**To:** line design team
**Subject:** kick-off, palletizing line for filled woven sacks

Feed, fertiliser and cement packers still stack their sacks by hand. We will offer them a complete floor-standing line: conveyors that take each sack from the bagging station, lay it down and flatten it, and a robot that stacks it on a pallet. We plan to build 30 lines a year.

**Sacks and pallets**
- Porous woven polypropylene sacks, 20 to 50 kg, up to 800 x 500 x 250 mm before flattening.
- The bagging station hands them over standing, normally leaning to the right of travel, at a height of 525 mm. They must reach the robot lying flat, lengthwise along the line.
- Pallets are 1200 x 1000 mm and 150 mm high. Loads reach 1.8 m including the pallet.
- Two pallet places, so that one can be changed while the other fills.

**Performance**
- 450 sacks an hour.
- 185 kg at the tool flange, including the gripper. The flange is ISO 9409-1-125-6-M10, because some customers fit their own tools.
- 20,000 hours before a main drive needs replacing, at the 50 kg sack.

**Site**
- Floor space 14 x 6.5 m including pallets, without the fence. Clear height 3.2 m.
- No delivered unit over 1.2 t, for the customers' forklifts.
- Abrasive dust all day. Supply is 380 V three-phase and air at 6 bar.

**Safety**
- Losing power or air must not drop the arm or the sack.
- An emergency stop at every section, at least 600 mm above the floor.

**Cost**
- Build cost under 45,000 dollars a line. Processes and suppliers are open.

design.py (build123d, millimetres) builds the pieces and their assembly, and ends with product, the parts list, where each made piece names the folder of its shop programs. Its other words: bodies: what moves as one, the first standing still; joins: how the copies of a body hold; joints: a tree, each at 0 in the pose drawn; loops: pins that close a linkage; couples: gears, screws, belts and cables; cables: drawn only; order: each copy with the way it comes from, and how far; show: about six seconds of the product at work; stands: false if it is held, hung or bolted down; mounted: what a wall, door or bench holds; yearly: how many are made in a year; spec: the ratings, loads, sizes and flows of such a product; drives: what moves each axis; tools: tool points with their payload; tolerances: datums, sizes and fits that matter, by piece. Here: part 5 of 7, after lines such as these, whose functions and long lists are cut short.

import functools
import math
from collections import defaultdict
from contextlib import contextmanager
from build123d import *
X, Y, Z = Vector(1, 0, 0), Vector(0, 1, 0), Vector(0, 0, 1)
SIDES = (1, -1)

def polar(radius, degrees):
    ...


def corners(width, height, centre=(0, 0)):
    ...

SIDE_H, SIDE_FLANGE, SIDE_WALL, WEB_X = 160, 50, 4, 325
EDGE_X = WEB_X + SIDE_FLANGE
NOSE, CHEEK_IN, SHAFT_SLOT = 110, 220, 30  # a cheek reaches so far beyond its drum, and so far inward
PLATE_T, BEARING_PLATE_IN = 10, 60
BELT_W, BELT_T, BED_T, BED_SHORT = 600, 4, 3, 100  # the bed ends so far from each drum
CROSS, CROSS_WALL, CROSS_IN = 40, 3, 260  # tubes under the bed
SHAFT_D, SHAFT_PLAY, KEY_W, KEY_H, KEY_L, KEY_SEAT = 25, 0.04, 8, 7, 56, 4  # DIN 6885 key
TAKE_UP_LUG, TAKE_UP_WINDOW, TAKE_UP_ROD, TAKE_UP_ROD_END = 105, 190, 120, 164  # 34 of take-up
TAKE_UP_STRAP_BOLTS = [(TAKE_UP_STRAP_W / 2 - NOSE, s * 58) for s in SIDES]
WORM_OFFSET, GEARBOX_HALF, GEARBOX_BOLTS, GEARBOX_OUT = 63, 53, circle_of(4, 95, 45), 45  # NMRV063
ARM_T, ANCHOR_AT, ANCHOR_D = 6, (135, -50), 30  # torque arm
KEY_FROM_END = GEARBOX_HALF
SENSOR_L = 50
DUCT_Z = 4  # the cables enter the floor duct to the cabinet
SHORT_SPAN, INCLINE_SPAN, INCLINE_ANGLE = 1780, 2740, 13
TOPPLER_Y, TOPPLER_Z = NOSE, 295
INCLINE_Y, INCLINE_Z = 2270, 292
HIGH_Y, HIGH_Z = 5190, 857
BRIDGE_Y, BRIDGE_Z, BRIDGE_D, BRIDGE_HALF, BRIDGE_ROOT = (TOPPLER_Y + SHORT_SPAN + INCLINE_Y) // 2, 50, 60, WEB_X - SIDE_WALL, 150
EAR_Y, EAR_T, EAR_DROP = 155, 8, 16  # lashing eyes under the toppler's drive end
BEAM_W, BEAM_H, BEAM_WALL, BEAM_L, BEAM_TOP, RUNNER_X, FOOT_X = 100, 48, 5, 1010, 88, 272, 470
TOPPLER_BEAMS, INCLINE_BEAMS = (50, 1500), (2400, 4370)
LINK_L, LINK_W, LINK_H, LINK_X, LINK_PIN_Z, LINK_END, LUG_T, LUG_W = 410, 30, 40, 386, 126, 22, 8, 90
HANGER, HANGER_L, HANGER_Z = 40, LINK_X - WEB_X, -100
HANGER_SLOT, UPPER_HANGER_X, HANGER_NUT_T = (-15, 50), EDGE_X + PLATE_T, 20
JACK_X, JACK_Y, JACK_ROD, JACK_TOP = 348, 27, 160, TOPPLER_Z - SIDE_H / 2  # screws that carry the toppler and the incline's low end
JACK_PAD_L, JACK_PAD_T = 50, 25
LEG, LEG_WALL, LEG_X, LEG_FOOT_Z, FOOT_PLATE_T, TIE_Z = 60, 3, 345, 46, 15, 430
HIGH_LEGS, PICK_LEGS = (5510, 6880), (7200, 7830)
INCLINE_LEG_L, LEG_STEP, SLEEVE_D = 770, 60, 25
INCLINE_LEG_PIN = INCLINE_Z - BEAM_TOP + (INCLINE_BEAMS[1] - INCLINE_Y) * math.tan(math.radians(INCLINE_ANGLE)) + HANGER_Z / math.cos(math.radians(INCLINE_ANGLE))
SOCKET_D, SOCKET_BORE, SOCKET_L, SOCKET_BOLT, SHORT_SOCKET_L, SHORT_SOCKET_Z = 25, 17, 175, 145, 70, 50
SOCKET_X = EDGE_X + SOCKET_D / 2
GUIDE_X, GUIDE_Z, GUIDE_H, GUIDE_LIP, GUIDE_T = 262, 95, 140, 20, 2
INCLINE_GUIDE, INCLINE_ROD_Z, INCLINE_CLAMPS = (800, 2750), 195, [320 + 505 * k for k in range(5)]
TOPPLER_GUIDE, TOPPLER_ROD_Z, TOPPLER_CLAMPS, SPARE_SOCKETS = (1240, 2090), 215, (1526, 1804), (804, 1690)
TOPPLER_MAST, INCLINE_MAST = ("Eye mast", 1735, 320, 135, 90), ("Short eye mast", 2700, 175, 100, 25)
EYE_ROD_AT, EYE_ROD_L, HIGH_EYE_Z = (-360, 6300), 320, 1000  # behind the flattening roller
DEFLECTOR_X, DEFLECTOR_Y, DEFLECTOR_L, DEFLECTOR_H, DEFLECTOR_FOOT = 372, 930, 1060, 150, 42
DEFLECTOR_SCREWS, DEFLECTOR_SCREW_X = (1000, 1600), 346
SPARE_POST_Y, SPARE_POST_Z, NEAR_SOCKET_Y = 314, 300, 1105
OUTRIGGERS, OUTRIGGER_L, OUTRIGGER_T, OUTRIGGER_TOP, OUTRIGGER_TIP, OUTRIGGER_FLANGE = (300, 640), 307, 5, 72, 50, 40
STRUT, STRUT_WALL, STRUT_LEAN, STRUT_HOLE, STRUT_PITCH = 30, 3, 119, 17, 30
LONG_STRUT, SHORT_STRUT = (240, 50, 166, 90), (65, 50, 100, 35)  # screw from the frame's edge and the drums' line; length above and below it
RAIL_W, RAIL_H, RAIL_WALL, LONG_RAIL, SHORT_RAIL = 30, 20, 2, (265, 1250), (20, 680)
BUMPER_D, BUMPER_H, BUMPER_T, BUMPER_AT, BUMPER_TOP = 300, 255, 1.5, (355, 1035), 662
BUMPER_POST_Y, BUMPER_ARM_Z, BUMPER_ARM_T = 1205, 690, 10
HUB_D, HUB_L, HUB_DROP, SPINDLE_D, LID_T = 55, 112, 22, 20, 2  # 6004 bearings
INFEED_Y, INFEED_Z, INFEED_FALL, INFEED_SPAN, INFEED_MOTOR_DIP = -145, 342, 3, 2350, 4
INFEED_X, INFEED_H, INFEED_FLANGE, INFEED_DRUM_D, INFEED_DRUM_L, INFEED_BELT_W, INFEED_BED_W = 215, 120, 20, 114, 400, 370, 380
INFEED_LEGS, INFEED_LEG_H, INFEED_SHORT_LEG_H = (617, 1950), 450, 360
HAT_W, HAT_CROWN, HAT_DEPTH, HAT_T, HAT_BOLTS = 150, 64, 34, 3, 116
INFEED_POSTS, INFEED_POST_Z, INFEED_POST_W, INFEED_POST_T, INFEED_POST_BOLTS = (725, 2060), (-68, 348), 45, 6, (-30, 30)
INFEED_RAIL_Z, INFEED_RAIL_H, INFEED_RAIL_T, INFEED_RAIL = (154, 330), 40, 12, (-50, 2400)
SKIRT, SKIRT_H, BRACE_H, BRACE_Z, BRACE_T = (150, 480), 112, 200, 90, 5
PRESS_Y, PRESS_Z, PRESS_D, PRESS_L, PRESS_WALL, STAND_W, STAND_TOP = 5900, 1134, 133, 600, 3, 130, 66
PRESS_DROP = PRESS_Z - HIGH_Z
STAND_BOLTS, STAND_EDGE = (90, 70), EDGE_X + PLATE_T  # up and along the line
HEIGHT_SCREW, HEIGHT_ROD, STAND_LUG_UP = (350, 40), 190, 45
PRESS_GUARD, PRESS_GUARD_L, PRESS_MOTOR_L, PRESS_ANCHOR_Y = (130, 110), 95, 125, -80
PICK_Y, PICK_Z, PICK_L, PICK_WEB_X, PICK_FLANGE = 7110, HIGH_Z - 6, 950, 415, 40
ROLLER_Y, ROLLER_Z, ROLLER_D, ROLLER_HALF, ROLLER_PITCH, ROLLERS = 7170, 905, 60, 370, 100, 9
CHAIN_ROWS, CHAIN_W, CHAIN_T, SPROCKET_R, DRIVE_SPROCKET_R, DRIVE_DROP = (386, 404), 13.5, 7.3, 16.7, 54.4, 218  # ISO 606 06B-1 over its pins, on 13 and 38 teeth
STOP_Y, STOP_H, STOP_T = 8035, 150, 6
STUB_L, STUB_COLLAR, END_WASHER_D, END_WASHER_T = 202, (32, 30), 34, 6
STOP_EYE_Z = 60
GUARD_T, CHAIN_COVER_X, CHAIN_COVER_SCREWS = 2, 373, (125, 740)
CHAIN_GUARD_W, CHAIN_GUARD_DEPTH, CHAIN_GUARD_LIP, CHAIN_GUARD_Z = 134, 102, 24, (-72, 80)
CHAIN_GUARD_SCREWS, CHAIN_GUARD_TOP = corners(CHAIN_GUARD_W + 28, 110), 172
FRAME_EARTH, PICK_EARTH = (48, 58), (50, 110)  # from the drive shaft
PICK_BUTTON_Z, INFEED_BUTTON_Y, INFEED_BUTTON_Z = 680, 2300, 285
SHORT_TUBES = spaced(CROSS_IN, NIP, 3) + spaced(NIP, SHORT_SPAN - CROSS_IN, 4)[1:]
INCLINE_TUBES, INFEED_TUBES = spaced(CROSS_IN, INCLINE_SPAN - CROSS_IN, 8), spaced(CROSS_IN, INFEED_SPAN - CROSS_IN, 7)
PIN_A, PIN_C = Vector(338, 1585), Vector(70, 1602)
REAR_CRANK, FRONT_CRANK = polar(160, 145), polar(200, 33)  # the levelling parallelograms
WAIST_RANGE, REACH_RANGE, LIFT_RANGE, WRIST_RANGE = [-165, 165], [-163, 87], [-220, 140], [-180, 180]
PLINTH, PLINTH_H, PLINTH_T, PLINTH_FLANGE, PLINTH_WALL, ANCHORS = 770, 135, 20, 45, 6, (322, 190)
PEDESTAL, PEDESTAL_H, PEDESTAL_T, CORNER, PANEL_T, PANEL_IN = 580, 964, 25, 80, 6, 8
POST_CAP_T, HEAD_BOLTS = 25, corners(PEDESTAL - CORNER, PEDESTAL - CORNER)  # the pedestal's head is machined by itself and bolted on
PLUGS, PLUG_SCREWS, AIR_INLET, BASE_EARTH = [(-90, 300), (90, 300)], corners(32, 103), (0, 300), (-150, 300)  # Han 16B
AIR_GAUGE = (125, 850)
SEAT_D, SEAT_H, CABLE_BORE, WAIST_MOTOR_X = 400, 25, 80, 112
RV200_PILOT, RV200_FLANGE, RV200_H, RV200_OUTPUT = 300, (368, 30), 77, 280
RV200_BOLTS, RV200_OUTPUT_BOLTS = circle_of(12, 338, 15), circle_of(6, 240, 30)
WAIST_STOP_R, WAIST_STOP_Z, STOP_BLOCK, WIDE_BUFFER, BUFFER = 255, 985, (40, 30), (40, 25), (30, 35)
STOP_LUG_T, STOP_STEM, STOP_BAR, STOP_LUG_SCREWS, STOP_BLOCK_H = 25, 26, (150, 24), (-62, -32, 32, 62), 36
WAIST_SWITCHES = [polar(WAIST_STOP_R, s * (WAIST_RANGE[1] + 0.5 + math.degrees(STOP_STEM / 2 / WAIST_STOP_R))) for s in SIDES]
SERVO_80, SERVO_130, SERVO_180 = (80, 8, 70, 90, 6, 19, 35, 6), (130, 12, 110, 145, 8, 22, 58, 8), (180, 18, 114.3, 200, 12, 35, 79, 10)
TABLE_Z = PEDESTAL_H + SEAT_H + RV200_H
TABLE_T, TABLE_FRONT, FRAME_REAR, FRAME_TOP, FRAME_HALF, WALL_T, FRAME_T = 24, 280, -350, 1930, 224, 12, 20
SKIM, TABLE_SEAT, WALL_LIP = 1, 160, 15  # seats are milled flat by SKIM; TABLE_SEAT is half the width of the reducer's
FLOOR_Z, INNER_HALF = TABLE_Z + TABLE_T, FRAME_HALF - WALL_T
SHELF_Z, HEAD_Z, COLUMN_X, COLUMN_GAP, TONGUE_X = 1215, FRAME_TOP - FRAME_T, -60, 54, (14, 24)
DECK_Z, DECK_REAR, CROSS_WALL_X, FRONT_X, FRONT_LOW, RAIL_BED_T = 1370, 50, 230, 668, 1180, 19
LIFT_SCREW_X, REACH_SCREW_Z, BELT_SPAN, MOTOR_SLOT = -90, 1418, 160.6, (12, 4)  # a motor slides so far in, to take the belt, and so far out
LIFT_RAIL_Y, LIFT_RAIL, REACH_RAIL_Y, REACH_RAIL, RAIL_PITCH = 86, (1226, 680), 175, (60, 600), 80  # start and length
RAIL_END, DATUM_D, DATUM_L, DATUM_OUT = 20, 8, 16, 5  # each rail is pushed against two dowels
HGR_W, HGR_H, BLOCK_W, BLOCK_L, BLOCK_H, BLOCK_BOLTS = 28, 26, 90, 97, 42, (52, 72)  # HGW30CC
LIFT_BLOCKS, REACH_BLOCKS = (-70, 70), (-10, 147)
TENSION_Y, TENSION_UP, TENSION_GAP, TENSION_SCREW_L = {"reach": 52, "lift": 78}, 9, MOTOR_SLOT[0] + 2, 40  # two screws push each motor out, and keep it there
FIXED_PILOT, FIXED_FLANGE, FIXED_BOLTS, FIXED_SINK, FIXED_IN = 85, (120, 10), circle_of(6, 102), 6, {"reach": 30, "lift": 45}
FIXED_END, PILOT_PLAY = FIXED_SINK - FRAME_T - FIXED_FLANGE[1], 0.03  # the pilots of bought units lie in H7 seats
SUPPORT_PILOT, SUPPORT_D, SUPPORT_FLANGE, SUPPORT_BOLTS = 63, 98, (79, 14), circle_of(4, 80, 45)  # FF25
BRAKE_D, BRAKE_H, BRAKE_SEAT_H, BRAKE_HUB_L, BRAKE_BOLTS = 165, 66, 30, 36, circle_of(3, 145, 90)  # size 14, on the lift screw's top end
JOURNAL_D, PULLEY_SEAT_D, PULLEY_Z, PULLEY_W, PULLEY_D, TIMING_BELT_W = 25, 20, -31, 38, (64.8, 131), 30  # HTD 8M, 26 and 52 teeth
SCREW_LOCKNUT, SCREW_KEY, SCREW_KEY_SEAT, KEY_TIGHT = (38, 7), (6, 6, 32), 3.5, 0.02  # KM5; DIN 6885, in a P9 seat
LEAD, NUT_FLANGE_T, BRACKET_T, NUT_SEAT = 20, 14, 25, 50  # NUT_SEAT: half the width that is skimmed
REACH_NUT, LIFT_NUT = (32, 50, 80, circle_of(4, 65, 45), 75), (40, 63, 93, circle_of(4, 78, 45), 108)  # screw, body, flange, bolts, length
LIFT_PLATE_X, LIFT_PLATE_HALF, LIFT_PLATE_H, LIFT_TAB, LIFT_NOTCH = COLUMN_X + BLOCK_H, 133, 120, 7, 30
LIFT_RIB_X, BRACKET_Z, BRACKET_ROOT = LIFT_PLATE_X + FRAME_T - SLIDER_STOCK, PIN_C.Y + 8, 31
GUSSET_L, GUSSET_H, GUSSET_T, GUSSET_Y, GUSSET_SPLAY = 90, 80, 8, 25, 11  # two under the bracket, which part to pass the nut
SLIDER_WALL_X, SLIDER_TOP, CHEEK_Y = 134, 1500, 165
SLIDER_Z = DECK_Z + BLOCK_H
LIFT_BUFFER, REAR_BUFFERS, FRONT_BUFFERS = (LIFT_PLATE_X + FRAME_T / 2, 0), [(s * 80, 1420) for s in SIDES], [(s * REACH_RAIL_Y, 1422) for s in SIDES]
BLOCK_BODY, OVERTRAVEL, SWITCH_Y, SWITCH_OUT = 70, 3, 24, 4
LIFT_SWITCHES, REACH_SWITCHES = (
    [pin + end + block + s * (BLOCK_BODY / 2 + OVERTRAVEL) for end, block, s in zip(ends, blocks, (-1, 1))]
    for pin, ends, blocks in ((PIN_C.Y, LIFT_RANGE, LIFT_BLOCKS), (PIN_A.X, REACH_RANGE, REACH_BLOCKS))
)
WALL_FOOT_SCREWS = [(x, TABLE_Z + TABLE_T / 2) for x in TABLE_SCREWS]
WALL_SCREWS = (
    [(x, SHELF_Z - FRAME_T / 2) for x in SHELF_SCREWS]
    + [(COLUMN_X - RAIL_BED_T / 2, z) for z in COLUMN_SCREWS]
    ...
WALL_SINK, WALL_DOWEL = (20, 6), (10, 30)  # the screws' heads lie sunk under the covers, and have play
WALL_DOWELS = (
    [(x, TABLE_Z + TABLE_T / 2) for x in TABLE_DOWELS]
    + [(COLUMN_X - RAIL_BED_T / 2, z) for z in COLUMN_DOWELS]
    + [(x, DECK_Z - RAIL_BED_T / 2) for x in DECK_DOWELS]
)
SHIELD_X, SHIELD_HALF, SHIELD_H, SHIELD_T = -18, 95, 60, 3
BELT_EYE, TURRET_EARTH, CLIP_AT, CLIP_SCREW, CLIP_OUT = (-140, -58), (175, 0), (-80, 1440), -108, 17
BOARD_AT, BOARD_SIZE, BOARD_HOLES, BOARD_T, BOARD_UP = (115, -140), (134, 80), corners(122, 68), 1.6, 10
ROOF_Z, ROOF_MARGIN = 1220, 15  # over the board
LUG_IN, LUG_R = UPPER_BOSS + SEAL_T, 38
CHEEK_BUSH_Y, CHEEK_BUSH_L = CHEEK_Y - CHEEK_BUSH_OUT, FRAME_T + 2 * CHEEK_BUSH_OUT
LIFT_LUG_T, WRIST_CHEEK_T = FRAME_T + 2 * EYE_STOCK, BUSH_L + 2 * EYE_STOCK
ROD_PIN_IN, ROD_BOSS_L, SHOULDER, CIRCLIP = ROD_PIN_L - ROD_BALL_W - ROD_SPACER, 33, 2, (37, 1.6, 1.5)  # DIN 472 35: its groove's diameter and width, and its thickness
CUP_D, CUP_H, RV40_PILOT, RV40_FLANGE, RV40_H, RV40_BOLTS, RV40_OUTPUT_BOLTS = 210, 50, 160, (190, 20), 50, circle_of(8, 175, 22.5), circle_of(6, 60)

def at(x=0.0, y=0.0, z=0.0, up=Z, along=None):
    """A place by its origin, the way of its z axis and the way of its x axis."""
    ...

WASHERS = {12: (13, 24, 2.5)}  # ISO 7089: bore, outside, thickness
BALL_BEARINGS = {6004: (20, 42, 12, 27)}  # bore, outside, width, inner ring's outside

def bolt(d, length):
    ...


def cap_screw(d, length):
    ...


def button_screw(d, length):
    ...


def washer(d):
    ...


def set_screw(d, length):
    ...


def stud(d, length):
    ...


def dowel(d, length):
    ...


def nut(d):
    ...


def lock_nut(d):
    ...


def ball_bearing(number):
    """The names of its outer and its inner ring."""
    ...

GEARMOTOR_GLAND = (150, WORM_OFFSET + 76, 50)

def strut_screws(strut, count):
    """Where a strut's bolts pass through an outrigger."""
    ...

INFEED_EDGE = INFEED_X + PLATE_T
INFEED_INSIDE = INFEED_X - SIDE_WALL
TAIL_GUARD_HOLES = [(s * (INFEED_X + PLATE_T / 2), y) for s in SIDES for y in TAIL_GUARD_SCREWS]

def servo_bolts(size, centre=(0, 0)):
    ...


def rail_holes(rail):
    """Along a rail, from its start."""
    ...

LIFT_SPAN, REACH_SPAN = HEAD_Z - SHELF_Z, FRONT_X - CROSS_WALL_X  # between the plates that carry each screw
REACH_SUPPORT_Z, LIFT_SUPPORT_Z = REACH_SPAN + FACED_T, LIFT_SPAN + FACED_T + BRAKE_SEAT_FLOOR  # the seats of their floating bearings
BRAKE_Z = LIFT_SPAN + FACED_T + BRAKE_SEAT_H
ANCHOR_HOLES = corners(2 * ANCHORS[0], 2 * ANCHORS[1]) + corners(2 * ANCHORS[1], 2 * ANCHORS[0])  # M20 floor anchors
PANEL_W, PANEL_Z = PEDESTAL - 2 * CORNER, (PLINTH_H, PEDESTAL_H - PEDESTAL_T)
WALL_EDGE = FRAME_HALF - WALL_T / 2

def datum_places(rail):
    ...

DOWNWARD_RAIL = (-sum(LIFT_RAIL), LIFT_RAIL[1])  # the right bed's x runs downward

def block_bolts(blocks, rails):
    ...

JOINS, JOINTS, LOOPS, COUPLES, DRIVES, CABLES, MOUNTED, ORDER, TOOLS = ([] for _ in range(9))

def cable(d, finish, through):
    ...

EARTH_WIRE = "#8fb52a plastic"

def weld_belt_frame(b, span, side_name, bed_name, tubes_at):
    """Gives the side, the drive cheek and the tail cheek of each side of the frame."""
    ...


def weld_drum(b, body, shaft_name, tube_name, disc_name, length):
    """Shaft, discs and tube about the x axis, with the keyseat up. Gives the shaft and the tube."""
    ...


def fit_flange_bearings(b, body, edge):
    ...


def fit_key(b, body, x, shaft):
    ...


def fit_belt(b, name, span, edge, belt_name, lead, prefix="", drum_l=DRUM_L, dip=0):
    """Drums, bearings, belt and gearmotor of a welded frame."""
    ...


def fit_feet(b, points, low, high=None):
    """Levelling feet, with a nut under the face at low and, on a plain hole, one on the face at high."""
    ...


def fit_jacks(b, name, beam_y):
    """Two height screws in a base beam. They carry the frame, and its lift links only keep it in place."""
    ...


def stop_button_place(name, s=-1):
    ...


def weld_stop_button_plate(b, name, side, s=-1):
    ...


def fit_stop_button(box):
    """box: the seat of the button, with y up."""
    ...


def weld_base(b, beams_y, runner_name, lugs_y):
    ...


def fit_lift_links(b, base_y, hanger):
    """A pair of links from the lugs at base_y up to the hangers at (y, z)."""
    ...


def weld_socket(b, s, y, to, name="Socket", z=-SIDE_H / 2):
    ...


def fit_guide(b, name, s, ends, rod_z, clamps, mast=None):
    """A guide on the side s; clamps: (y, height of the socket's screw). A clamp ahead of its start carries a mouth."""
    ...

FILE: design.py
def lay_infeed(line):
    slope = Pos(0, INFEED_Y, INFEED_Z) * Rot(-INFEED_FALL, 0, 0)
    tilt = line.on(slope)
    legs_y = [tilt.point(0, -y, 0)[1] for y in INFEED_LEGS]
    leg_z, foot_x = LEG_FOOT_Z + FOOT_PLATE_T, INFEED_X + HAT_DEPTH / 2 - HAT_T
    for k, y in enumerate(legs_y):
        with line.aside(f"infeed stand {k + 1}", travel=600) as g:
            brace = g.put("Infeed brace", at(0, y - HAT_W / 2 + 8, BRACE_Z + BRACE_H / 2, -Y))
            for s in SIDES:
                leg = g.put("Infeed short leg" if (k, s) == (0, -1) else "Infeed leg", at(s * INFEED_X, y, leg_z, Z, -Y * s), X * s, weld=brace)
                g.put("Infeed foot plate", at(s * foot_x, y, LEG_FOOT_Z, Z, -Y * s), -Z, weld=leg)
            fit_feet(g, [(s * foot_x, y) for s in SIDES], LEG_FOOT_Z)
    with tilt.aside("infeed", travel=700) as b:
        bed_z = INFEED_DRUM_D / 2 - 0.5 - BED_T
        sides = {1: b.put("Infeed side", at(INFEED_X, 0, 0, -Y, Z))}
        tubes = [b.put("Infeed cross tube", at(0, -y, bed_z - CROSS / 2, X), -X, weld=sides[1]) for y in INFEED_TUBES]
        sides[-1] = b.put("Infeed side", at(-INFEED_X, 0, 0, -Y, -Z), -X, weld=tubes)
        leg_bolts = [(-y + u * HAT_BOLTS / 2, 0) for y in INFEED_LEGS for u in SIDES]
        post_bolts = [(-y, z) for y in INFEED_POSTS for z in INFEED_POST_BOLTS]
        button_bolts = post_bolts[-len(INFEED_POST_BOLTS) :]
        for s, points in ((1, leg_bolts + post_bolts), (-1, leg_bolts + button_bolts)):
            b.step([b.copy("Weld nut M10", at(s * INFEED_INSIDE, y, z, -X * s), weld=sides[s]) for y, z in points], -X * s, 100)
        b.put("Infeed bed", at(z=bed_z), weld=tubes)
        heads = {}
        for s in SIDES:
            heads[s] = b.put("Infeed head plate", at(s * INFEED_X, 0, 0, X * s, -Y), X * s, weld=sides[s])
            window = b.put("Infeed take-up plate", at(s * (INFEED_X + PLATE_T / 2) - PLATE_T / 2, -INFEED_SPAN, 0, X), X * s, weld=sides[s])
            b.put("Infeed take-up lug", at(s * (INFEED_EDGE - PLATE_T / 2), TAKE_UP_LUG - INFEED_SPAN, 0, Y), X * s, weld=window)
        b.on(Rot(INFEED_MOTOR_DIP, 0, 0)).put("Infeed anchor", at(INFEED_EDGE, -ANCHOR_AT[0], ANCHOR_AT[1], X), X, weld=heads[1])
        b.put("Infeed skirt", at(BED_T + SIDE_WALL - INFEED_X, 0, INFEED_H / 2, -X, -Y), weld=sides[-1])
        fit_belt(b, "infeed", INFEED_SPAN, INFEED_EDGE, "Infeed belt", ("white rubber", 1, (190, -470, 280, -Y - X), (150, -740, 200), (185, -770, DUCT_Z)), "infeed ", INFEED_DRUM_L, INFEED_MOTOR_DIP)
    for s in SIDES:
        tilt.fasten(bolt(10, 20), leg_bolts, s * (INFEED_X + HAT_T), X * s)
    with tilt.aside("infeed rails", travel=600) as g:
        rail_at = lambda z: at(INFEED_X - INFEED_RAIL_T / 2, 0, z, -Y)
        lower = g.put("Infeed rail", rail_at(INFEED_RAIL_Z[0]))
        posts = [g.put("Infeed post", Pos(INFEED_X, 18 - INFEED_POST_W - y, 0), X, weld=lower) for y in INFEED_POSTS]
        upper = g.put("Infeed rail", rail_at(INFEED_RAIL_Z[1]), -X, weld=posts)
        g.put("Infeed button plate", at(INFEED_X, -INFEED_BUTTON_Y, 0, X), X, weld=[lower, upper])
    tilt.fasten(bolt(10, 20), post_bolts, INFEED_X + INFEED_POST_T, X)
    tilt.put("Infeed button post", at(-INFEED_X, -INFEED_POSTS[-1], 0, -X, -Y), -X)
    tilt.fasten(bolt(10, 25), button_bolts, -INFEED_EDGE, -X)
    for s, y in zip(SIDES, (INFEED_BUTTON_Y, INFEED_POSTS[-1])):
        fit_stop_button(tilt.on(at(s * INFEED_EDGE, -y, INFEED_BUTTON_Z, X * s, Y * s)))
    tail = tilt.on(Pos(0, -INFEED_SPAN, 0))
    with tail.aside("tail guard", -Y) as g:
        g.put("Tail guard end", at(0, -NOSE, 0, -Y), -Y, weld=g.put("Tail guard"))
    tail.fasten(button_screw(6, 12), TAIL_GUARD_HOLES, SIDE_WALL - SIDE_H / 2 - GUARD_T, -Z)


def fit_rail(b, name, ends, strut_name, strut, screws):
    up = Vector(polar(1, STRUT_LEAN)[0], 0, polar(1, STRUT_LEAN)[1])
    across = up.cross(Y)
    screw = Vector(EDGE_X + strut[0], 0, strut[1])
    with b.aside(name.lower(), [-Y * 20, up * 120, Z * 400]) as g:
        rail = g.put(name, at(*(screw + up * (strut[2] + RAIL_H / 2) - across * (STRUT_HOLE - STRUT / 2) + Y * ends[0]), Y, across))
        for y in OUTRIGGERS:
            g.put(strut_name, at(*(screw - across * STRUT_HOLE + Y * y), up, across), -up, weld=rail)
    for y in OUTRIGGERS:
        points = [(EDGE_X + x, z) for x, z in strut_screws(strut, screws)]
        b.fasten(bolt(8, 20), points, y - STRUT_WALL, -Y)
        b.fasten(lock_nut(8), points, y + OUTRIGGER_T, Y)


def fit_polished_drum(line):
    body, width = "polished drum", BALL_BEARINGS[6004][2]
    toward_post = (Vector(SOCKET_X, BUMPER_POST_Y) - Vector(BUMPER_AT)).normalized()
    top, bottom, lid = -HUB_DROP, -HUB_DROP - HUB_L, BUMPER_TOP - BUMPER_ARM_Z
    with line.on(Pos(*BUMPER_AT, BUMPER_ARM_Z)).aside(body) as g:
        hub = g.put("Polished drum hub", Pos(0, 0, bottom), body=body)
        lids = [g.put("Polished drum lid", Pos(0, 0, z), way, body=body, weld=hub) for z, way in ((lid - LID_T, Z), (bottom + 2 * width, -Z))]
        g.put("Polished drum", Pos(0, 0, lid - BUMPER_H), -Z, 300, body, weld=lids)
        lower, _ = g.unit(ball_bearing(6004), Pos(0, 0, bottom), (body, None), -Z)
        g.put("Spindle sleeve", Pos(0, 0, bottom + width))
        upper, _ = g.unit(ball_bearing(6004), Pos(0, 0, top - width), (body, None))
        JOINS.extend([outer, hub, "press"] for outer in (lower, upper))
        g.put("Drum spindle", way=-Z, travel=320)
        g.put("Spindle spacer", Pos(0, 0, top))
        g.put("Drum arm", at(along=toward_post))
        g.fasten(nut(16), [(0, 0)], BUMPER_ARM_T)
        g.joint(body, "hinge", "frame", body, (0, 0, top), Z, holds_by="load")
    line.fasten(nut(16), [(SOCKET_X, BUMPER_POST_Y)], BUMPER_ARM_Z + BUMPER_ARM_T)

def lay_toppler(line):
    rise = TOPPLER_Z + HANGER_Z - LINK_PIN_Z
    hangers_y = [y + math.sqrt(LINK_L**2 - rise**2) for y in TOPPLER_BEAMS]
    with line.aside("toppler base") as g:
        weld_base(g, TOPPLER_BEAMS, "Toppler runner", TOPPLER_BEAMS)
        fit_feet(g, [(s * FOOT_X, y) for y in TOPPLER_BEAMS for s in SIDES], BEAM_TOP - BEAM_WALL, BEAM_TOP)
        fit_jacks(g, "toppler", TOPPLER_BEAMS[1])
    for base_y, y in zip(TOPPLER_BEAMS, hangers_y):
        fit_lift_links(line, base_y, (y, TOPPLER_Z + HANGER_Z))
    level = line.on(Pos(0, 0, TOPPLER_Z))
    with level.aside("toppler", travel=900) as w:
        b = w.on(Pos(0, TOPPLER_Y, 0) * Rot(0, 0, 180))
        frame = weld_belt_frame(b, SHORT_SPAN, "Short side", "Short bed", SHORT_TUBES)
        for s in SIDES:
            side, drive, tail = frame[-s]
            for y, to in zip(hangers_y, (side, tail)):
                w.put("Hanger", at(s * WEB_X, y, HANGER_Z, X * s), -Z, weld=to)
            w.put("Lashing eye", at(s * (EDGE_X - EAR_T) - EAR_T / 2, EAR_Y, -SIDE_H / 2, X), -Z, weld=drive)
            w.put("Transfer bracket", at(s * (WEB_X - SIDE_WALL / 2) - SIDE_WALL / 2, BRIDGE_Y, BRIDGE_Z, X), Y, weld=tail)
        (near, near_drive, near_tail), (far, far_drive, far_tail) = frame[-1], frame[1]
        arms = [w.put("Outrigger", Pos(EDGE_X, y, 0), X, weld=to) for y, to in zip(OUTRIGGERS, (near_drive, near))]
        w.put("Outrigger tie", at(EDGE_X + OUTRIGGER_L - RAIL_W / 2, OUTRIGGERS[0] + OUTRIGGER_T, 42, Y), X, weld=arms)
        w.put("Drum post", Pos(SOCKET_X, BUMPER_POST_Y, BUMPER_ARM_Z - TOPPLER_Z), X, weld=near)
        for y in (NEAR_SOCKET_Y, TOPPLER_CLAMPS[0]):
            weld_socket(w, 1, y, near)
        weld_socket(w, 1, TOPPLER_CLAMPS[1], near_tail, "Short socket", SHORT_SOCKET_Z)
        weld_socket(w, -1, SPARE_POST_Y, far_drive, z=SPARE_POST_Z - TOPPLER_Z)
        for y, to in zip(SPARE_SOCKETS, (far, far_tail)):
            weld_socket(w, -1, y, to)
        weld_stop_button_plate(w, "toppler", far)
        fit_belt(b, "toppler", SHORT_SPAN, EDGE_X, "Short belt", ("white rubber", -1, (-550, 380, DUCT_Z)))
        w.unit(("Transfer roller axle", "Transfer roller"), at(0, BRIDGE_Y, BRIDGE_Z, X), (None, "transfer roller"))
        w.joint("transfer roller", "hinge", "frame", "transfer roller", (0, BRIDGE_Y, BRIDGE_Z), -X, holds_by="load")
        for s in SIDES:
            w.fasten(bolt(8, 20), [(BRIDGE_Y, BRIDGE_Z)], s * WEB_X, X * s)
            strap = b.on(at(s * EDGE_X, -SHORT_SPAN, 0, X * s, Y))
            strap.put("Take-up strap")
            strap.fasten(bolt(8, 16), TAKE_UP_STRAP_BOLTS, ARM_T)
    for s in SIDES:
        level.fasten(bolt(16, 55), [(y, HANGER_Z) for y in hangers_y], s * (LINK_X + LINK_W), X * s)
    level.put("Deflector", at(-DEFLECTOR_X, DEFLECTOR_Y + DEFLECTOR_L, SIDE_H / 2, Z, -Y))
    points = [(-DEFLECTOR_SCREW_X, y) for y in DEFLECTOR_SCREWS]
    level.fasten(button_screw(8, 20), points, SIDE_H / 2 + GUIDE_T)
    level.fasten(lock_nut(8), points, SIDE_H / 2 - SIDE_WALL, -Z, travel=25, then=[-X * 100])
    fit_rail(level, "Short rail", SHORT_RAIL, "Short strut", SHORT_STRUT, 1)
    fit_rail(level, "Long rail", LONG_RAIL, "Long strut", LONG_STRUT, 2)
    screws_z = (SOCKET_BOLT - SIDE_H / 2, SHORT_SOCKET_Z + SHORT_SOCKET_L / 2)
    fit_guide(level, "Toppler guide", 1, TOPPLER_GUIDE, TOPPLER_ROD_Z, list(zip(TOPPLER_CLAMPS, screws_z)), TOPPLER_MAST)
    fit_polished_drum(line)
    fit_stop_button(level.on(stop_button_place("toppler")))


def lay_incline(line):
    slope = line.on(Pos(0, INCLINE_Y, INCLINE_Z) * Rot(INCLINE_ANGLE, 0, 0))
    # Each hanger lies where its link, or the hole in its leg, meets the line under the frame.
    lug = (slope.frame.inverse() * Pos(0, INCLINE_BEAMS[0], LINK_PIN_Z)).position
    hole = (slope.frame.inverse() * Pos(0, INCLINE_BEAMS[1], BEAM_TOP + INCLINE_LEG_PIN)).position
    low, high = lug.Y + math.sqrt(LINK_L**2 - (HANGER_Z - lug.Z) ** 2), hole.Y
    with line.aside("incline base", travel=900) as g:
        beams = weld_base(g, INCLINE_BEAMS, "Incline runner", INCLINE_BEAMS[:1])
        for s in SIDES:
            leg = g.put("Incline leg", Pos(s * (UPPER_HANGER_X + LEG / 2), INCLINE_BEAMS[1], BEAM_TOP), weld=beams[INCLINE_BEAMS[1]])
            for k in range(3):
                g.put("Leg sleeve", at(s * UPPER_HANGER_X, INCLINE_BEAMS[1], BEAM_TOP + INCLINE_LEG_PIN + LEG_STEP * k, X * s), X * s, weld=leg)
        fit_feet(g, [(s * FOOT_X, y) for y in INCLINE_BEAMS for s in SIDES], BEAM_TOP - BEAM_WALL, BEAM_TOP)
        fit_jacks(g, "incline", INCLINE_BEAMS[0])
    fit_lift_links(line, INCLINE_BEAMS[0], slope.point(0, low, HANGER_Z)[1:])
    with slope.aside("incline", travel=900) as w:
        b = w.on(Pos(0, INCLINE_SPAN, 0))
        frame = weld_belt_frame(b, INCLINE_SPAN, "Incline side", "Incline bed", INCLINE_TUBES)
        for s in SIDES:
            w.put("Hanger", at(s * WEB_X, low, HANGER_Z, X * s), -Z, weld=frame[s][0])
            w.put("Slotted hanger", at(s * (EDGE_X + PLATE_T / 2) - PLATE_T / 2, high, 0, X), X * s, weld=frame[s][0])
            for y in INCLINE_CLAMPS:
                weld_socket(w, s, y, frame[s][0])
            upright = w.on(slope.frame.inverse())
            upright.put("Jack pad", at(s * JACK_X - JACK_PAD_T / 2, INCLINE_BEAMS[0] + JACK_Y, JACK_TOP, X), -Z, weld=frame[s][2])
        weld_stop_button_plate(w, "incline", frame[-1][0])
        fit_belt(b, "incline", INCLINE_SPAN, EDGE_X, "Incline belt", ("black rubber", 1, (410, 4560, 420), (425, 4460, DUCT_Z)))
    for s in SIDES:
        slope.fasten(bolt(16, 55), [(low, HANGER_Z)], s * (LINK_X + LINK_W), X * s)
        slope.fasten("Hanger nut", [(high, HANGER_Z)], s * EDGE_X, -X * s, travel=5, then=[-Z * 100])
        slope.fasten(bolt(16, 90), [(high, HANGER_Z)], s * (UPPER_HANGER_X + LEG), X * s)
        fit_guide(slope, "Incline guide", s, INCLINE_GUIDE, INCLINE_ROD_Z, [(y, SOCKET_BOLT - SIDE_H / 2) for y in INCLINE_CLAMPS], INCLINE_MAST if s < 0 else None)
    fit_stop_button(slope.on(stop_button_place("incline")))


def weld_legs(b, y, above):
    """A pair of tall legs with their tie, under the copies above[side]. Gives the far leg."""
    legs = [b.put("Tall leg", Pos(s * LEG_X, y, LEG_FOOT_Z + FOOT_PLATE_T), -Z, weld=above[s]) for s in SIDES]
    b.put("Leg tie", at(0, y, TIE_Z, X), Y, weld=legs)
    for s, leg in zip(SIDES, legs):
        b.put("Foot plate", Pos(s * LEG_X, y, LEG_FOOT_Z), -Z, weld=leg)
    return legs[1]


def fit_roller_stand(b, s):
    """b: the roller's axis. The height screw stands on the side's flange and lifts the stand; four bolts then clamp it."""
    screw, flange = [(s * HEIGHT_SCREW[0], HEIGHT_SCREW[1])], SIDE_H / 2 - PRESS_DROP
    with b.aside(f"roller stand {'near' if s > 0 else 'far'}", travel=500) as g:
        stand = g.put("Roller stand", at(s * EDGE_X, 0, 0, X * s, -Z))
        g.put("Stand lug", at(*screw[0], flange + STAND_LUG_UP, Z, X * s), -X * s, weld=stand)
        if s > 0:
            g.put("Stand anchor", at(STAND_EDGE, PRESS_ANCHOR_Y, -PRESS_DROP, X), X, weld=stand)
        else:
            g.put("Roller guard", at(-STAND_EDGE, 0, 0, -X, -Y), -X, weld=stand)
        with g.aside(f"stand screw {'near' if s > 0 else 'far'}", -Z) as j:
            j.fasten(stud(16, HEIGHT_ROD), screw, flange + HEIGHT_ROD)
            j.fasten(nut(16), screw, flange + STAND_LUG_UP, -Z)
        g.fasten(nut(16), screw, flange + STAND_LUG_UP + PLATE_T, travel=150)
    bolts = corners(*STAND_BOLTS[::-1], (0, -PRESS_DROP))
    b.fasten(washer(12), bolts, s * STAND_EDGE, X * s)
    b.fasten(bolt(12, 25), bolts, s * (STAND_EDGE + WASHERS[12][2]), X * s)


def lay_flattener(line):
    with line.aside("flattener", travel=1300) as w:
        b, level = w.on(Pos(0, HIGH_Y, HIGH_Z) * Rot(0, 0, 180)), w.on(Pos(0, 0, HIGH_Z))
        frame = weld_belt_frame(b, SHORT_SPAN, "Short side", "Short bed", SHORT_TUBES)
        for y, part in zip(HIGH_LEGS, (0, 2)):
            weld_legs(w, y, {s: frame[-s][part] for s in SIDES})
        for s in SIDES:
            level.put("Stand seat", at(s * (EDGE_X - PLATE_T), PRESS_Y, 0, X * s, -Z), X * s, weld=frame[-s][0])
            weld_stop_button_plate(level, "flattener", frame[-s][0], s)
        eye_rod = level.put("Eye rod", Pos(*EYE_ROD_AT, SIDE_H / 2), weld=frame[1][0])
        fit_feet(w, [(s * LEG_X, y) for y in HIGH_LEGS for s in SIDES], LEG_FOOT_Z)
        fit_belt(b, "flattener", SHORT_SPAN, EDGE_X, "Short belt", ("black rubber", 1, (-400, 5440, DUCT_Z)))
        r, body = w.on(Pos(0, PRESS_Y, PRESS_Z)), "flattening roller"
        for s in SIDES:
            fit_roller_stand(r, s)
        with r.aside(body) as g:
            shaft, _ = weld_drum(g, body, "Flattening roller shaft", "Flattening roller", "Flattening roller disc", PRESS_L)
        fit_flange_bearings(r, body, STAND_EDGE)
        face = STAND_EDGE + GEARBOX_OUT
        fit_key(r, body, face + GEARBOX_HALF, shaft)
        motor = r.unit(("Roller gearmotor", "Roller gearmotor output"), at(face, 0, 0, X), (None, body), X)
        r.fasten(bolt(12, 25), [(PRESS_ANCHOR_Y, -PRESS_DROP)], face + ARM_T, X)
        r.joint(body, "hinge", "frame", body, (0, 0, 0), X)
        DRIVES.append({"joint": body, "by": motor, "rated": 23, "peak": 40, "speed": 420})
        cable(8, "black rubber", r.lead((face + 60, 0, -312, -Z), (face + 20, -200, -480, -Z - Y), (face - 25, -400, -750, -Z), (face - 20, -420, DUCT_Z - PRESS_Z, -Z)))
        eye = w.on(at(*EYE_ROD_AT, HIGH_EYE_Z, Z, Y))
        eye.put("Photo-eye", travel=EYE_ROD_L, clamp=eye_rod)
        cable(5, "grey rubber", eye.lead((0, 22, -18, Y), (0, 60, -80, -Z), (0, 60, DUCT_Z - HIGH_EYE_Z, -Z)))
        for s in SIDES:
            fit_stop_button(level.on(stop_button_place("flattener", s)))


def lay_pick_up(line):
    rollers_y = [ROLLER_Y + ROLLER_PITCH * k for k in range(ROLLERS)]
    edge, drive_z, body = PICK_WEB_X + PICK_FLANGE, ROLLER_Z - DRIVE_DROP, "pick-up drive"
    with line.aside("pick-up", travel=1200) as b:
        near = b.put("Pick-up side", at(PICK_WEB_X, PICK_Y, PICK_Z, Y, Z))
        tubes = [b.put("Pick-up cross tube", at(0, y, PICK_Z - (SIDE_H - LEG) / 2, X), weld=near) for y in PICK_LEGS]
        far = b.put("Pick-up side", at(-PICK_WEB_X, PICK_Y, PICK_Z, Y, -Z), -X, weld=tubes)
        far_legs = [weld_legs(b.on(Pos(0, 0, PICK_Z - HIGH_Z)), y, {s: tube for s in SIDES}) for y, tube in zip(PICK_LEGS, tubes)]
        on_leg = b.on(Pos(-PLATE_T, 0, PICK_BUTTON_Z))
        weld_stop_button_plate(on_leg, "pick-up", far_legs[0])
        fit_stop_button(on_leg.on(stop_button_place("pick-up")))
        b.put("Sack stop", at(0, STOP_Y + STOP_T, PICK_Z + SIDE_H / 2, -Y), weld=[near, far])
        b.put("Chain tray", Pos(0, PICK_Y, 0), X, 100, weld=far)
        d = b.on(Pos(0, rollers_y[-1], drive_z))
        d.put("Pick-up motor plate", at(-edge, 0, 0, -X, -Y), -X, weld=far)
        fit_feet(b, [(s * LEG_X, y) for y in PICK_LEGS for s in SIDES], LEG_FOOT_Z + PICK_Z - HIGH_Z)
        rollers = []
        for k, y in enumerate(rollers_y, 1):
            rollers.append(b.unit(("Pick-up roller axle", "Pick-up roller"), at(0, y, ROLLER_Z, -X), (None, f"roller {k}"))[1])
            b.joint(f"roller {k}", "hinge", "frame", f"roller {k}", (0, y, ROLLER_Z), -X)
        for s in SIDES:
            b.fasten(cap_screw(8, 20), [(y, ROLLER_Z) for y in rollers_y], s * (PICK_WEB_X + SIDE_WALL), X * s)
        middle = -edge - ARM_T - GEARBOX_HALF
        gearbox = at(middle, 0, 0, X, -Y)
        motor = [d.copy("Gearmotor", gearbox), d.copy("Gearmotor output", at(middle, 0, 0, X), body)]
        d.step(motor, -X)
        d.fasten(bolt(8, 20), GEARBOX_BOLTS, -edge, X)
        with d.aside("stub shaft", X, 200) as g:
            end = middle - KEY_FROM_END
            shaft = g.put("Stub shaft", at(end, 0, 0, X), body=body)
            for x in (middle, end + STUB_L - KEY_L / 2 - 4):
                fit_key(g, body, x, shaft)
            sprocket = g.put("Drive sprocket", at(-CHAIN_ROWS[0], 0, 0, X), X, body=body)
            g.fasten(set_screw(8, 12), [(15 - CHAIN_ROWS[0], 0)], -SHAFT_D / 2 - 12, -Z, body)
        d.fasten("End washer", [(0, 0)], end, -X, body)
        d.fasten(bolt(10, 25), [(0, 0)], end - END_WASHER_T, -X, body)
        d.joint("pick-up rollers", "hinge", "frame", body, (0, 0, 0), -X)
        DRIVES.append({"joint": "pick-up rollers", "by": motor, "rated": 72, "peak": 130, "speed": 336})
        chain = d.put("Drive chain", at(-CHAIN_ROWS[0], 0, 0, X, Z), "wound")
        COUPLES.append({"follows": f"roller {ROLLERS}", "drive": "pick-up rollers", "between": [rollers[-1], sprocket], "belt": chain})
        for k in range(ROLLERS - 1, 0, -1):
            chain = b.put("Roller chain", at(-CHAIN_ROWS[(ROLLERS - k) % 2], rollers_y[k - 1], ROLLER_Z, X), "wound")
            COUPLES.append({"follows": f"roller {k}", "drive": f"roller {k + 1}", "between": [rollers[k - 1], rollers[k]], "belt": chain})
        with d.on(at(-edge, 0, 0, Z, -Y)).aside("chain guard", Y, 250) as g:
            g.put("Chain guard floor", Pos(0, 0, CHAIN_GUARD_Z[0]), -Z, weld=g.put("Chain guard"))
        d.fasten(button_screw(6, 8), CHAIN_GUARD_SCREWS, GUARD_T - edge, X)
        b.put("Chain cover", Pos(0, PICK_Y, 0))
        points, eye_z = [(PICK_FLANGE / 2 - edge, PICK_Y + y) for y in CHAIN_COVER_SCREWS], PICK_Z + SIDE_H / 2 + STOP_EYE_Z
        b.fasten(button_screw(6, 16), points, PICK_Z + SIDE_H / 2 + GUARD_T)
        b.fasten(lock_nut(6), points, PICK_Z + SIDE_H / 2 - SIDE_WALL, -Z, travel=14, then=[-X * 100])
        b.fasten("Stop eye", [(0, eye_z)], STOP_Y + STOP_T, Y)
        cable(4, "black rubber", b.lead((0, STOP_Y + SENSOR_L, eye_z, Y), (-60, STOP_Y + 85, eye_z - 80, -Z), (-300, STOP_Y - 130, 450, -Z), (-320, STOP_Y - 140, DUCT_Z, -Z)))
        earth_y, earth_z = -PICK_EARTH[0], PICK_EARTH[1]
        d.fasten("Earth screw", [(earth_y, earth_z)], -edge - ARM_T, -X)
        round_plate = [(-edge - ARM_T - 6, earth_y, earth_z, -X), (-edge - 20, -110, 85, -Y - Z), (30 - edge, -150, 20, -Z), (30 - edge, -150, -110, -Z)]
        cable(4, EARTH_WIRE, d.lead(*round_plate) + d.on(gearbox).lead((*GEARMOTOR_GLAND, -Z)))
        cable(8, "black rubber", d.on(gearbox).lead((*GEARMOTOR_GLAND, Z)) + d.lead((middle + 90, -GEARMOTOR_GLAND[0] + 30, -260, -Z), (middle + 90, -GEARMOTOR_GLAND[0] + 80, DUCT_Z - drive_z, -Z)))


# ---------------------------------------------------------------- Layout of the robot
SIDE_VIEW = at(up=-Y)  # x forward, y up, z across; the levelling rods are on its -z side
LIFT_DRIVE, REACH_DRIVE = at(LIFT_SCREW_X, 0, SHELF_Z, Z, -X), at(FRONT_X, 0, REACH_SCREW_Z, -X, -Z)
WAIST_MOTOR, SCREW_MOTOR, WRIST_MOTOR = at(WAIST_MOTOR_X, 0, PANEL_Z[1], Z, Y), at(BELT_SPAN, 0, 0, -Z, -Y), at(z=CUP_H, up=-Z, along=-X)
AIR_TUBE = "#1f5fc4 plastic"


def link_frame(point, angle):
    return Pos(point) * Rot(0, 0, angle)


def lay_pedestal(b):
    with b.aside("pedestal") as g:
        quarters = [g.on(Rot(0, 0, 90 * k)) for k in range(4)]
        plinth = g.put("Plinth plate", Pos(0, 0, PLINTH_H - PLINTH_T))
        for q in quarters:
            MOUNTED.append(q.put("Plinth channel", at(PLINTH / 2, 0, (PLINTH_H - PLINTH_T) / 2, Y, -Z), -Z, weld=plinth))
        MOUNTED.extend(g.put("Anchor tube", Pos(x, y, 0), -Z, weld=plinth) for x, y in ANCHOR_HOLES)
        corner = (PEDESTAL - CORNER) / 2
        posts = [q.put("Corner post", at(corner, corner, PLINTH_H, Z, -X), weld=plinth) for q in quarters]
        for k, name in enumerate(("Front panel", "Side panel", "Connector panel", "Side panel")):
            quarters[k].put(name, at(PEDESTAL / 2 - PANEL_IN - 2 * PANEL_T, 0, 0, X), X, weld=[posts[k], posts[k - 1]])
        for q, post in zip(quarters, posts):
            q.put("Post cap", Pos(corner, corner, PANEL_Z[1] - POST_CAP_T), weld=post)
    with b.aside("pedestal head", travel=100) as g:
        top = g.put("Pedestal top", Pos(0, 0, PANEL_Z[1]))
        g.put("Reducer seat", Pos(0, 0, PEDESTAL_H), weld=top)
        g.put("Stop block", Pos(-WAIST_STOP_R, 0, PEDESTAL_H), weld=top)
        g.fasten("Waist switch", WAIST_SWITCHES, PANEL_Z[1], -Z)
    b.fasten(bolt(20, 50), HEAD_BOLTS, PEDESTAL_H)
    back = b.on(Rot(0, 0, 180) * at(PEDESTAL / 2 - PANEL_IN - PANEL_T, 0, 0, X))
    for u, v in PLUGS:
        back.put("Base plug", Pos(u, v, 0))
        back.fasten(cap_screw(4, 10), [(u + du, v + dv) for du, dv in PLUG_SCREWS], 4)
    back.put("Air inlet", Pos(*AIR_INLET, 0))
    b.fasten("Air gauge", [AIR_GAUGE], PEDESTAL / 2 - PANEL_IN - PANEL_T, X)
    back.fasten("Earth screw", [BASE_EARTH], -PANEL_T, -Z, travel=700)
    for s in SIDES:
        b.fasten("Wide buffer", [(-WAIST_STOP_R, WAIST_STOP_Z)], s * STOP_BLOCK[1] / 2, Y * s, travel=30)
    seat = b.on(Pos(0, 0, PEDESTAL_H + SEAT_H))
    case, output, pinion = seat.copy("Waist reducer"), seat.copy("Waist reducer output", body="turret"), seat.copy("Waist reducer input", Pos(WAIST_MOTOR_X, 0, 0), "waist rotor")
    seat.step([case, output, pinion])
    seat.fasten(cap_screw(12, 50), RV200_BOLTS, RV200_FLANGE[1])
    motor = [b.copy("Waist motor", WAIST_MOTOR), b.copy("Waist motor rotor", Pos(WAIST_MOTOR_X, 0, PANEL_Z[1]), "waist rotor")]
    b.step(motor, [-Z * 330, X * 400])
    b.fasten(cap_screw(8, 25), servo_bolts(SERVO_130, (WAIST_MOTOR_X, 0)), PANEL_Z[1] - SERVO_130[1], -Z)
    b.joint("waist", "hinge", "frame", "turret", (0, 0, TABLE_Z), Z, range=WAIST_RANGE)
    b.joint("waist rotor", "hinge", "frame", "waist rotor", (WAIST_MOTOR_X, 0, PEDESTAL_H), Z)
    COUPLES.append({"follows": "waist rotor", "drive": "waist", "ratio": -150, "between": [pinion, output], "unit": True})
    DRIVES.append({"joint": "waist", "by": motor, "rated": 1800, "peak": 4900, "speed": 120, "brake": True})


def fit_datums(bed, rail, plate_copy):
    bed.step([bed.copy(dowel(DATUM_D, DATUM_L), Pos(x, y, RAIL_BED_T + DATUM_OUT - DATUM_L), press=plate_copy) for x, y in datum_places(rail)], Z, 30)


def weld_tension_lugs(b, axis, servo, to):
    for s in SIDES:
        b.put("Tension lug", at(BELT_SPAN - servo[0] / 2 - TENSION_GAP, s * TENSION_Y[axis], TENSION_UP, -X, -Y), weld=to)


def build_column(b):
    """The lift axis's weldment, with its dowels, buffers and switches."""
    shelf = b.put("Shelf", Pos(0, 0, SHELF_Z - FRAME_T))
    weld_tension_lugs(b.on(LIFT_DRIVE), "lift", SERVO_180, shelf)
    b.put("Pulley shield", at(SHIELD_X, 0, SHELF_Z - FRAME_T, X), -Z, weld=shelf)
    benches = [b.on(at(COLUMN_X - RAIL_BED_T, s * LIFT_RAIL_Y, 0, X, -Z * s)) for s in SIDES]
    beds = [bench.put(name, weld=shelf) for bench, name in zip(benches, ("Right lift bed", "Left lift bed"))]
    b.put("Head plate", Pos(0, 0, HEAD_Z), weld=beds)
    for bench, rail, bed in zip(benches, (DOWNWARD_RAIL, LIFT_RAIL), beds):
        fit_datums(bench, rail, bed)
    b.fasten("Buffer", [LIFT_BUFFER], SHELF_Z, travel=15)
    b.fasten("Crash buffer", [LIFT_BUFFER], HEAD_Z, -Z, travel=15)
    b.fasten("Proximity switch", [(-LIFT_RAIL_Y - SWITCH_Y, z) for z in LIFT_SWITCHES], COLUMN_X - RAIL_BED_T, -X, travel=320)
    b.fasten("Belt eye", [BELT_EYE], SHELF_Z, travel=40, then=[-X * 300])


def build_deck(b):
    """The reach axis's weldment, with its dowels, buffers and switches."""
    cross = b.put("Cross wall", at(CROSS_WALL_X - FRAME_T, 0, 0, X))
    b.put("Board roof", Pos(0, 0, ROOF_Z), -X, weld=cross)
    benches = [b.on(Pos(0, s * REACH_RAIL_Y, DECK_Z - RAIL_BED_T)) for s in SIDES]
    beds = [bench.put("Reach bed", weld=cross) for bench in benches]
    weld_tension_lugs(b.on(REACH_DRIVE), "reach", SERVO_130, b.put("Front plate", at(FRONT_X, 0, 0, X), X, weld=beds))
    for bench, bed in zip(benches, beds):
        fit_datums(bench, REACH_RAIL, bed)
    b.fasten("Crash buffer", REAR_BUFFERS, CROSS_WALL_X, X, travel=15)
    b.fasten("Wide buffer", FRONT_BUFFERS, FRONT_X, -X, travel=15)
    b.fasten("Proximity switch", [(x, SWITCH_Y - REACH_RAIL_Y) for x in REACH_SWITCHES], DECK_Z - RAIL_BED_T, -Z, travel=60, then=[-Y * 200])


def build_turning_frame(b):
    """Column and deck are set against the right wall from the open side. With the left wall on, the dowels bring lift and reach square again, as they were reamed."""
    b.put("Turntable", Pos(0, 0, TABLE_Z - SKIM))
    b.fasten(cap_screw(16, 50), RV200_OUTPUT_BOLTS, FLOOR_Z)
    b.put("Stop lug", at(WAIST_STOP_R - STOP_LUG_T / 2, 0, TABLE_Z - SKIM, X), X)
    b.fasten(cap_screw(12, 45), [(WAIST_STOP_R, y) for y in STOP_LUG_SCREWS], FLOOR_Z)
    b.fasten("Earth screw", [TURRET_EARTH], FLOOR_Z)
    posts = [(BOARD_AT[0] + u, BOARD_AT[1] + v) for u, v in BOARD_HOLES]
    b.fasten("Board spacer", posts, FLOOR_Z, travel=30)
    b.put("Switch board", Pos(*BOARD_AT, FLOOR_Z + BOARD_UP))
    b.fasten(cap_screw(4, 20), posts, FLOOR_Z + BOARD_UP + BOARD_T)
    put_wall = lambda name, s: b.put(name, at(0, s * WALL_EDGE + WALL_T / 2, 0, -Y), Y * s)
    screw_wall = lambda points, s: b.fasten(button_screw(10, 25), points, s * (FRAME_HALF - WALL_SINK[1]), Y * s, travel=40)
    right = put_wall("Right frame wall", 1)
    screw_wall(WALL_FOOT_SCREWS, 1)
    for name, build in (("column", build_column), ("deck", build_deck)):
        with b.aside(name, -Y, 500) as g:
            build(g)
    screw_wall(WALL_SCREWS, 1)
    left = put_wall("Left frame wall", -1)
    screw_wall(WALL_FOOT_SCREWS + WALL_SCREWS, -1)
    for s, wall in zip(SIDES, (right, left)):
        b.step([b.copy(dowel(*WALL_DOWEL), at(x, s * FRAME_HALF, z, -Y * s), press=wall) for x, z in WALL_DOWELS], Y * s, 40)


def fit_guides(b, name, rail, rail_y, blocks, body, way):
    """Two rails along x on z = 0. The blocks come on their rail, and are slid aside for the screws under them. Gives each rail's blocks."""
    pairs = []
    for s in SIDES:
        with b.aside(f"{name.lower()} {'left' if s < 0 else 'right'}", way, 100) as g:
            g.put(name, Pos(rail[0], s * rail_y, 0))
            riders = [g.put("Guide block", Pos(x, s * rail_y, 0), X, sum(rail) - x + BLOCK_L, body) for x in blocks]
        by_shift = defaultdict(list)
        for x in (rail[0] + x for x in rail_holes(rail)):
            clear = [shift for shift in range(-100, 101, 10) if all(abs(block + shift - x) > BLOCK_L / 2 + 8 for block in blocks)]
            by_shift[min(clear, key=abs)].append((x, s * rail_y))
        for shift, points in by_shift.items():
            b.fasten(cap_screw(8, 30), points, HGR_H - 12, travel=70)
            if shift:
                b.steps[-1]["aside"] = {rider: b.way(X * shift) for rider in riders}
        pairs.append(riders)
    return pairs


def fit_pulley_screw(b, x, shaft, body):
    b.fasten(set_screw(8, 10), [(x, PULLEY_Z - 12)], -shaft / 2 - 10, -Y, body, 70)


def fit_screw_motor(b, axis, servo, screw_length):
    """z runs along the axis's screw from its driven end, and x toward the motor. Gives the motor's parts and its pulley."""
    name, rotor = axis.capitalize(), f"{axis} rotor"
    with b.aside(f"{axis} motor", [Z * 85, X * 300]) as g:
        motor = [g.copy(f"{name} motor", SCREW_MOTOR), g.copy(f"{name} motor rotor", at(BELT_SPAN, 0, 0, -Z, -X), rotor)]
        g.step(motor)
        pulley = g.put(f"{name} motor pulley", Pos(BELT_SPAN, 0, PULLEY_Z), -Z, 60, rotor)
        fit_pulley_screw(g, BELT_SPAN, servo[5], rotor)
    for s in SIDES:
        b.put(f"{name} nut bar", at(BELT_SPAN, s * servo_bolts(servo)[0][1], -FRAME_T, -Z), -Z, 20)
    for s in SIDES:
        pair = [p for p in servo_bolts(servo, (BELT_SPAN, 0)) if s * (p[0] - BELT_SPAN) > 0]
        b.fasten(cap_screw(servo[4], screw_length), pair, servo[1], travel=60, then=[X * s * 400 if axis == "reach" else Z * 700])
    flange = BELT_SPAN - servo[0] / 2
    for s in SIDES:
        point = (s * TENSION_Y[axis], TENSION_UP)
        with b.aside(f"{axis} tension screw {'left' if s > 0 else 'right'}", [-X * 28, Z * 100] + [Z * 300, X * 500] * (axis == "lift")) as g:
            g.fasten(bolt(8, TENSION_SCREW_L), [point], flange - TENSION_SCREW_L, -X)
            g.put(nut(8), at(flange - TENSION_GAP - PLATE_T, *point, -X), X, 40)
    return motor, pulley


def put_screw(b, axis, nut_place, travel=200):
    """A ball nut never leaves its screw. Gives both."""
    name = axis.capitalize()
    parts = [b.copy(f"{name} screw", body=f"{axis} screw"), b.copy(f"{name} nut", nut_place, f"{axis} slider")]
    b.step(parts, Z, travel)
    return parts


def fit_screw_key(b, axis, z, screw):
    b.put("Screw key", Pos(0, PULLEY_SEAT_D / 2 - SCREW_KEY_SEAT, z), Y, 20, f"{axis} screw", press=screw)


def fit_screw_pulley(b, axis, screw, way):
    """Key and pulley go on last, and come off by themselves."""
    fit_screw_key(b, axis, PULLEY_Z - PULLEY_W / 2, screw)
    pulley = b.put("Screw pulley", Pos(0, 0, PULLEY_Z), way, 100, f"{axis} screw")
    fit_pulley_screw(b, 0, PULLEY_SEAT_D, f"{axis} screw")
    return pulley


def fit_floating_bearing(b, axis, z, screw):
    _, race = b.unit(("Floating bearing", "Floating bearing race"), Pos(0, 0, z), (None, f"{axis} screw"), Z, 80)
    JOINS.append([race, screw, "press"])
    b.fasten(button_screw(8, 30), SUPPORT_BOLTS, z + SUPPORT_FLANGE[1])

def fit_reach_screw(b):
    """Screw, nut, fixed bearing and locknut are put together on the bench, and go in from the front. Gives the screw, the nut and the pulley."""
    body, nut_place = "reach screw", at(z=FRONT_X - PIN_A.X - SLIDER_WALL_X - BRACKET_T + SKIM, up=-Z)
    with b.aside(body, -Z, REACH_SPAN + 100) as g:
        screw, ball_nut = put_screw(g, "reach", nut_place)
        _, race = g.unit(("Fixed bearing", "Fixed bearing race"), Location(), (None, body), -Z, 120)
        JOINS.append([race, screw, "press"])
        g.fasten("Screw locknut", [(0, 0)], FIXED_END, -Z, body)
    b.fasten(bolt(8, 20), FIXED_BOLTS, FIXED_END, -Z)
    fit_floating_bearing(b, "reach", REACH_SUPPORT_Z, screw)
    b.on(nut_place).fasten(cap_screw(8, 25), REACH_NUT[3], NUT_FLANGE_T, body="reach slider")
    return screw, ball_nut, fit_screw_pulley(b, "reach", screw, -Z)


def fit_lift_screw(b):
    """Screw and nut are lowered through the head plate into the fixed bearing; the brake closes the top. Gives the screw, the nut and the pulley."""
    body, nut_place = "lift screw", Pos(0, 0, BRACKET_Z + BRACKET_T - SKIM - SHELF_Z)
    _, race = b.unit(("Lift fixed bearing", "Lift fixed bearing race"), Location(), (None, body), [-Z * 70, X * 400])
    b.fasten(bolt(8, 20), FIXED_BOLTS, FIXED_END, -Z)
    screw, ball_nut = put_screw(b, "lift", nut_place, LIFT_SPAN + 150)
    JOINS.append([race, screw, "press"])
    b.fasten("Screw locknut", [(0, 0)], FIXED_END, -Z, body, 50, then=[X * 400])
    top = b.on(Pos(0, 0, BRAKE_Z) * Rot(0, 0, 180))
    top.put("Brake seat", Pos(0, 0, -BRAKE_SEAT_H), travel=90)
    fit_floating_bearing(b, "lift", LIFT_SUPPORT_Z, screw)
    b.on(nut_place).fasten(cap_screw(8, 25), LIFT_NUT[3], NUT_FLANGE_T, body="lift slider")
    fit_screw_key(b, "lift", BRAKE_Z + BRAKE_HUB_L / 2, screw)
    b.step([top.copy("Screw brake"), b.copy("Screw brake hub", Pos(0, 0, BRAKE_Z), body, press=screw)], Z, 50)
    top.fasten(cap_screw(8, 110), BRAKE_BOLTS, BRAKE_H)
    return screw, ball_nut, fit_screw_pulley(b, "lift", screw, [-Z * (PULLEY_W + 1), -Y * 120, X * 400])


def fit_timing_belt(b, axis, screw_parts, motor_parts, **ratings):
    (screw, ball_nut, large), (motor, small), way = screw_parts, motor_parts, Z if axis == "lift" else -Z
    belt = b.put("Timing belt", Pos(0, 0, PULLEY_Z - PULLEY_W / 2), "wound")
    b.joint(f"{axis} screw", "hinge", "turret", f"{axis} screw", (0, 0, 0), way)
    b.joint(f"{axis} rotor", "hinge", "turret", f"{axis} rotor", (BELT_SPAN, 0, 0), way)
    COUPLES.append({"follows": f"{axis} screw", "drive": axis, "ratio": -360 / LEAD, "between": [screw, ball_nut], "unit": True})
    COUPLES.append({"follows": f"{axis} rotor", "drive": f"{axis} screw", "between": [small, large], "belt": belt})
    DRIVES.append({"joint": axis, "by": motor, **ratings, "brake": True})


def lay_turret(b):
    build_turning_frame(b)
    b.joint("lift", "slide", "turret", "lift slider", (PIN_C.X, 0, PIN_C.Y), Z, range=LIFT_RANGE)
    b.joint("reach", "slide", "turret", "reach slider", (PIN_A.X, 0, PIN_A.Y), X, range=REACH_RANGE)

    reach, deck, blocks = b.on(REACH_DRIVE), b.on(Pos(0, 0, DECK_Z)), [PIN_A.X + x for x in REACH_BLOCKS]
    motor = fit_screw_motor(reach, "reach", SERVO_130, 40)
    fit_guides(deck, "Reach rail", REACH_RAIL, REACH_RAIL_Y, blocks, "reach slider", [-X * 40, Z * 300])
    with b.on(body="reach slider").aside("reach slider", travel=300) as g:
        wall = g.put("Slider wall", at(PIN_A.X + SLIDER_WALL_X, 0, 0, X))
        for y, z in REAR_BUFFERS:
            g.put("Striker", at(PIN_A.X + SLIDER_WALL_X, y, z, -X), -X, weld=wall)
        for s in SIDES:
            shoe = g.put("Slider shoe", at(PIN_A.X, s * REACH_RAIL_Y, SLIDER_Z + FRAME_T, -Z), -Z, weld=wall)
            cheek = g.put("Slider cheek", at(PIN_A.X, s * (CHEEK_Y + FRAME_T / 2) + FRAME_T / 2, PIN_A.Y, -Y), Y * s, weld=[wall, shoe])
            g.put("Cheek bush", at(PIN_A.X, s * CHEEK_BUSH_Y, PIN_A.Y, Y * s), Y * s, weld=cheek)
            if s > 0:
                g.put("Rod boss", at(PIN_A.X + REAR_CRANK[0], CHEEK_Y + ROD_BOSS_L, PIN_A.Y + REAR_CRANK[1], -Y), Y, weld=cheek)
        front = g.on(at(PIN_A.X + SLIDER_WALL_X + BRACKET_T, 0, 0, X))
        front.put("Cable clip", Pos(*CLIP_AT, 0))
        front.fasten(cap_screw(6, 12), [(CLIP_SCREW, CLIP_AT[1])], 2)
    deck.fasten(cap_screw(10, 35), block_bolts(blocks, (-REACH_RAIL_Y, REACH_RAIL_Y)), BLOCK_H + FRAME_T, body="reach slider")
    fit_timing_belt(reach, "reach", fit_reach_screw(reach), motor, rated=8400, peak=18000, speed=330)

    lift, column, blocks = b.on(LIFT_DRIVE), b.on(at(COLUMN_X, 0, 0, X, Z)), [PIN_C.Y + z for z in LIFT_BLOCKS]
    riders = fit_guides(column, "Lift rail", LIFT_RAIL, LIFT_RAIL_Y, blocks, "lift slider", Z)
    with b.on(body="lift slider").aside("lift slider", [X * 170, Z * 600]) as g:
        back = g.put("Lift slider plate", at(LIFT_PLATE_X + FRAME_T, 0, PIN_C.Y, -X, -Y))
        g.put("Striker", Pos(*LIFT_BUFFER, PIN_C.Y + LIFT_PLATE_H - LIFT_NOTCH), weld=back)
        bracket = g.put("Lift nut bracket", Pos(0, 0, BRACKET_Z), -X, weld=back)
        cos, sin = polar(1, GUSSET_SPLAY)
        for s in SIDES:
            g.put("Lift lug", at(PIN_C.X, s * (LUG_IN + FRAME_T / 2) + LIFT_LUG_T / 2, PIN_C.Y, -Y), X, weld=back)
            middle = at(LIFT_RIB_X - GUSSET_T / 2 * sin, s * GUSSET_Y, BRACKET_Z, Vector(s * sin, cos), Vector(-cos, s * sin))
            g.put("Lift gusset", middle * Pos(0, 0, -GUSSET_T / 2), -Z, weld=[back, bracket])
    b.steps[-1]["aside"] = {rider: b.way(Z * shift) for pair in riders for rider, shift in zip(pair, (-30, 30))}  # the blocks part for the bracket
    column.fasten(cap_screw(10, 35), block_bolts(blocks, (-LIFT_RAIL_Y, LIFT_RAIL_Y)), BLOCK_H + FRAME_T, body="lift slider", travel=70, then=[X * 500])
    screw = fit_lift_screw(lift)
    fit_timing_belt(lift, "lift", screw, fit_screw_motor(lift, "lift", SERVO_180, 50), rated=16000, peak=25000, speed=400)
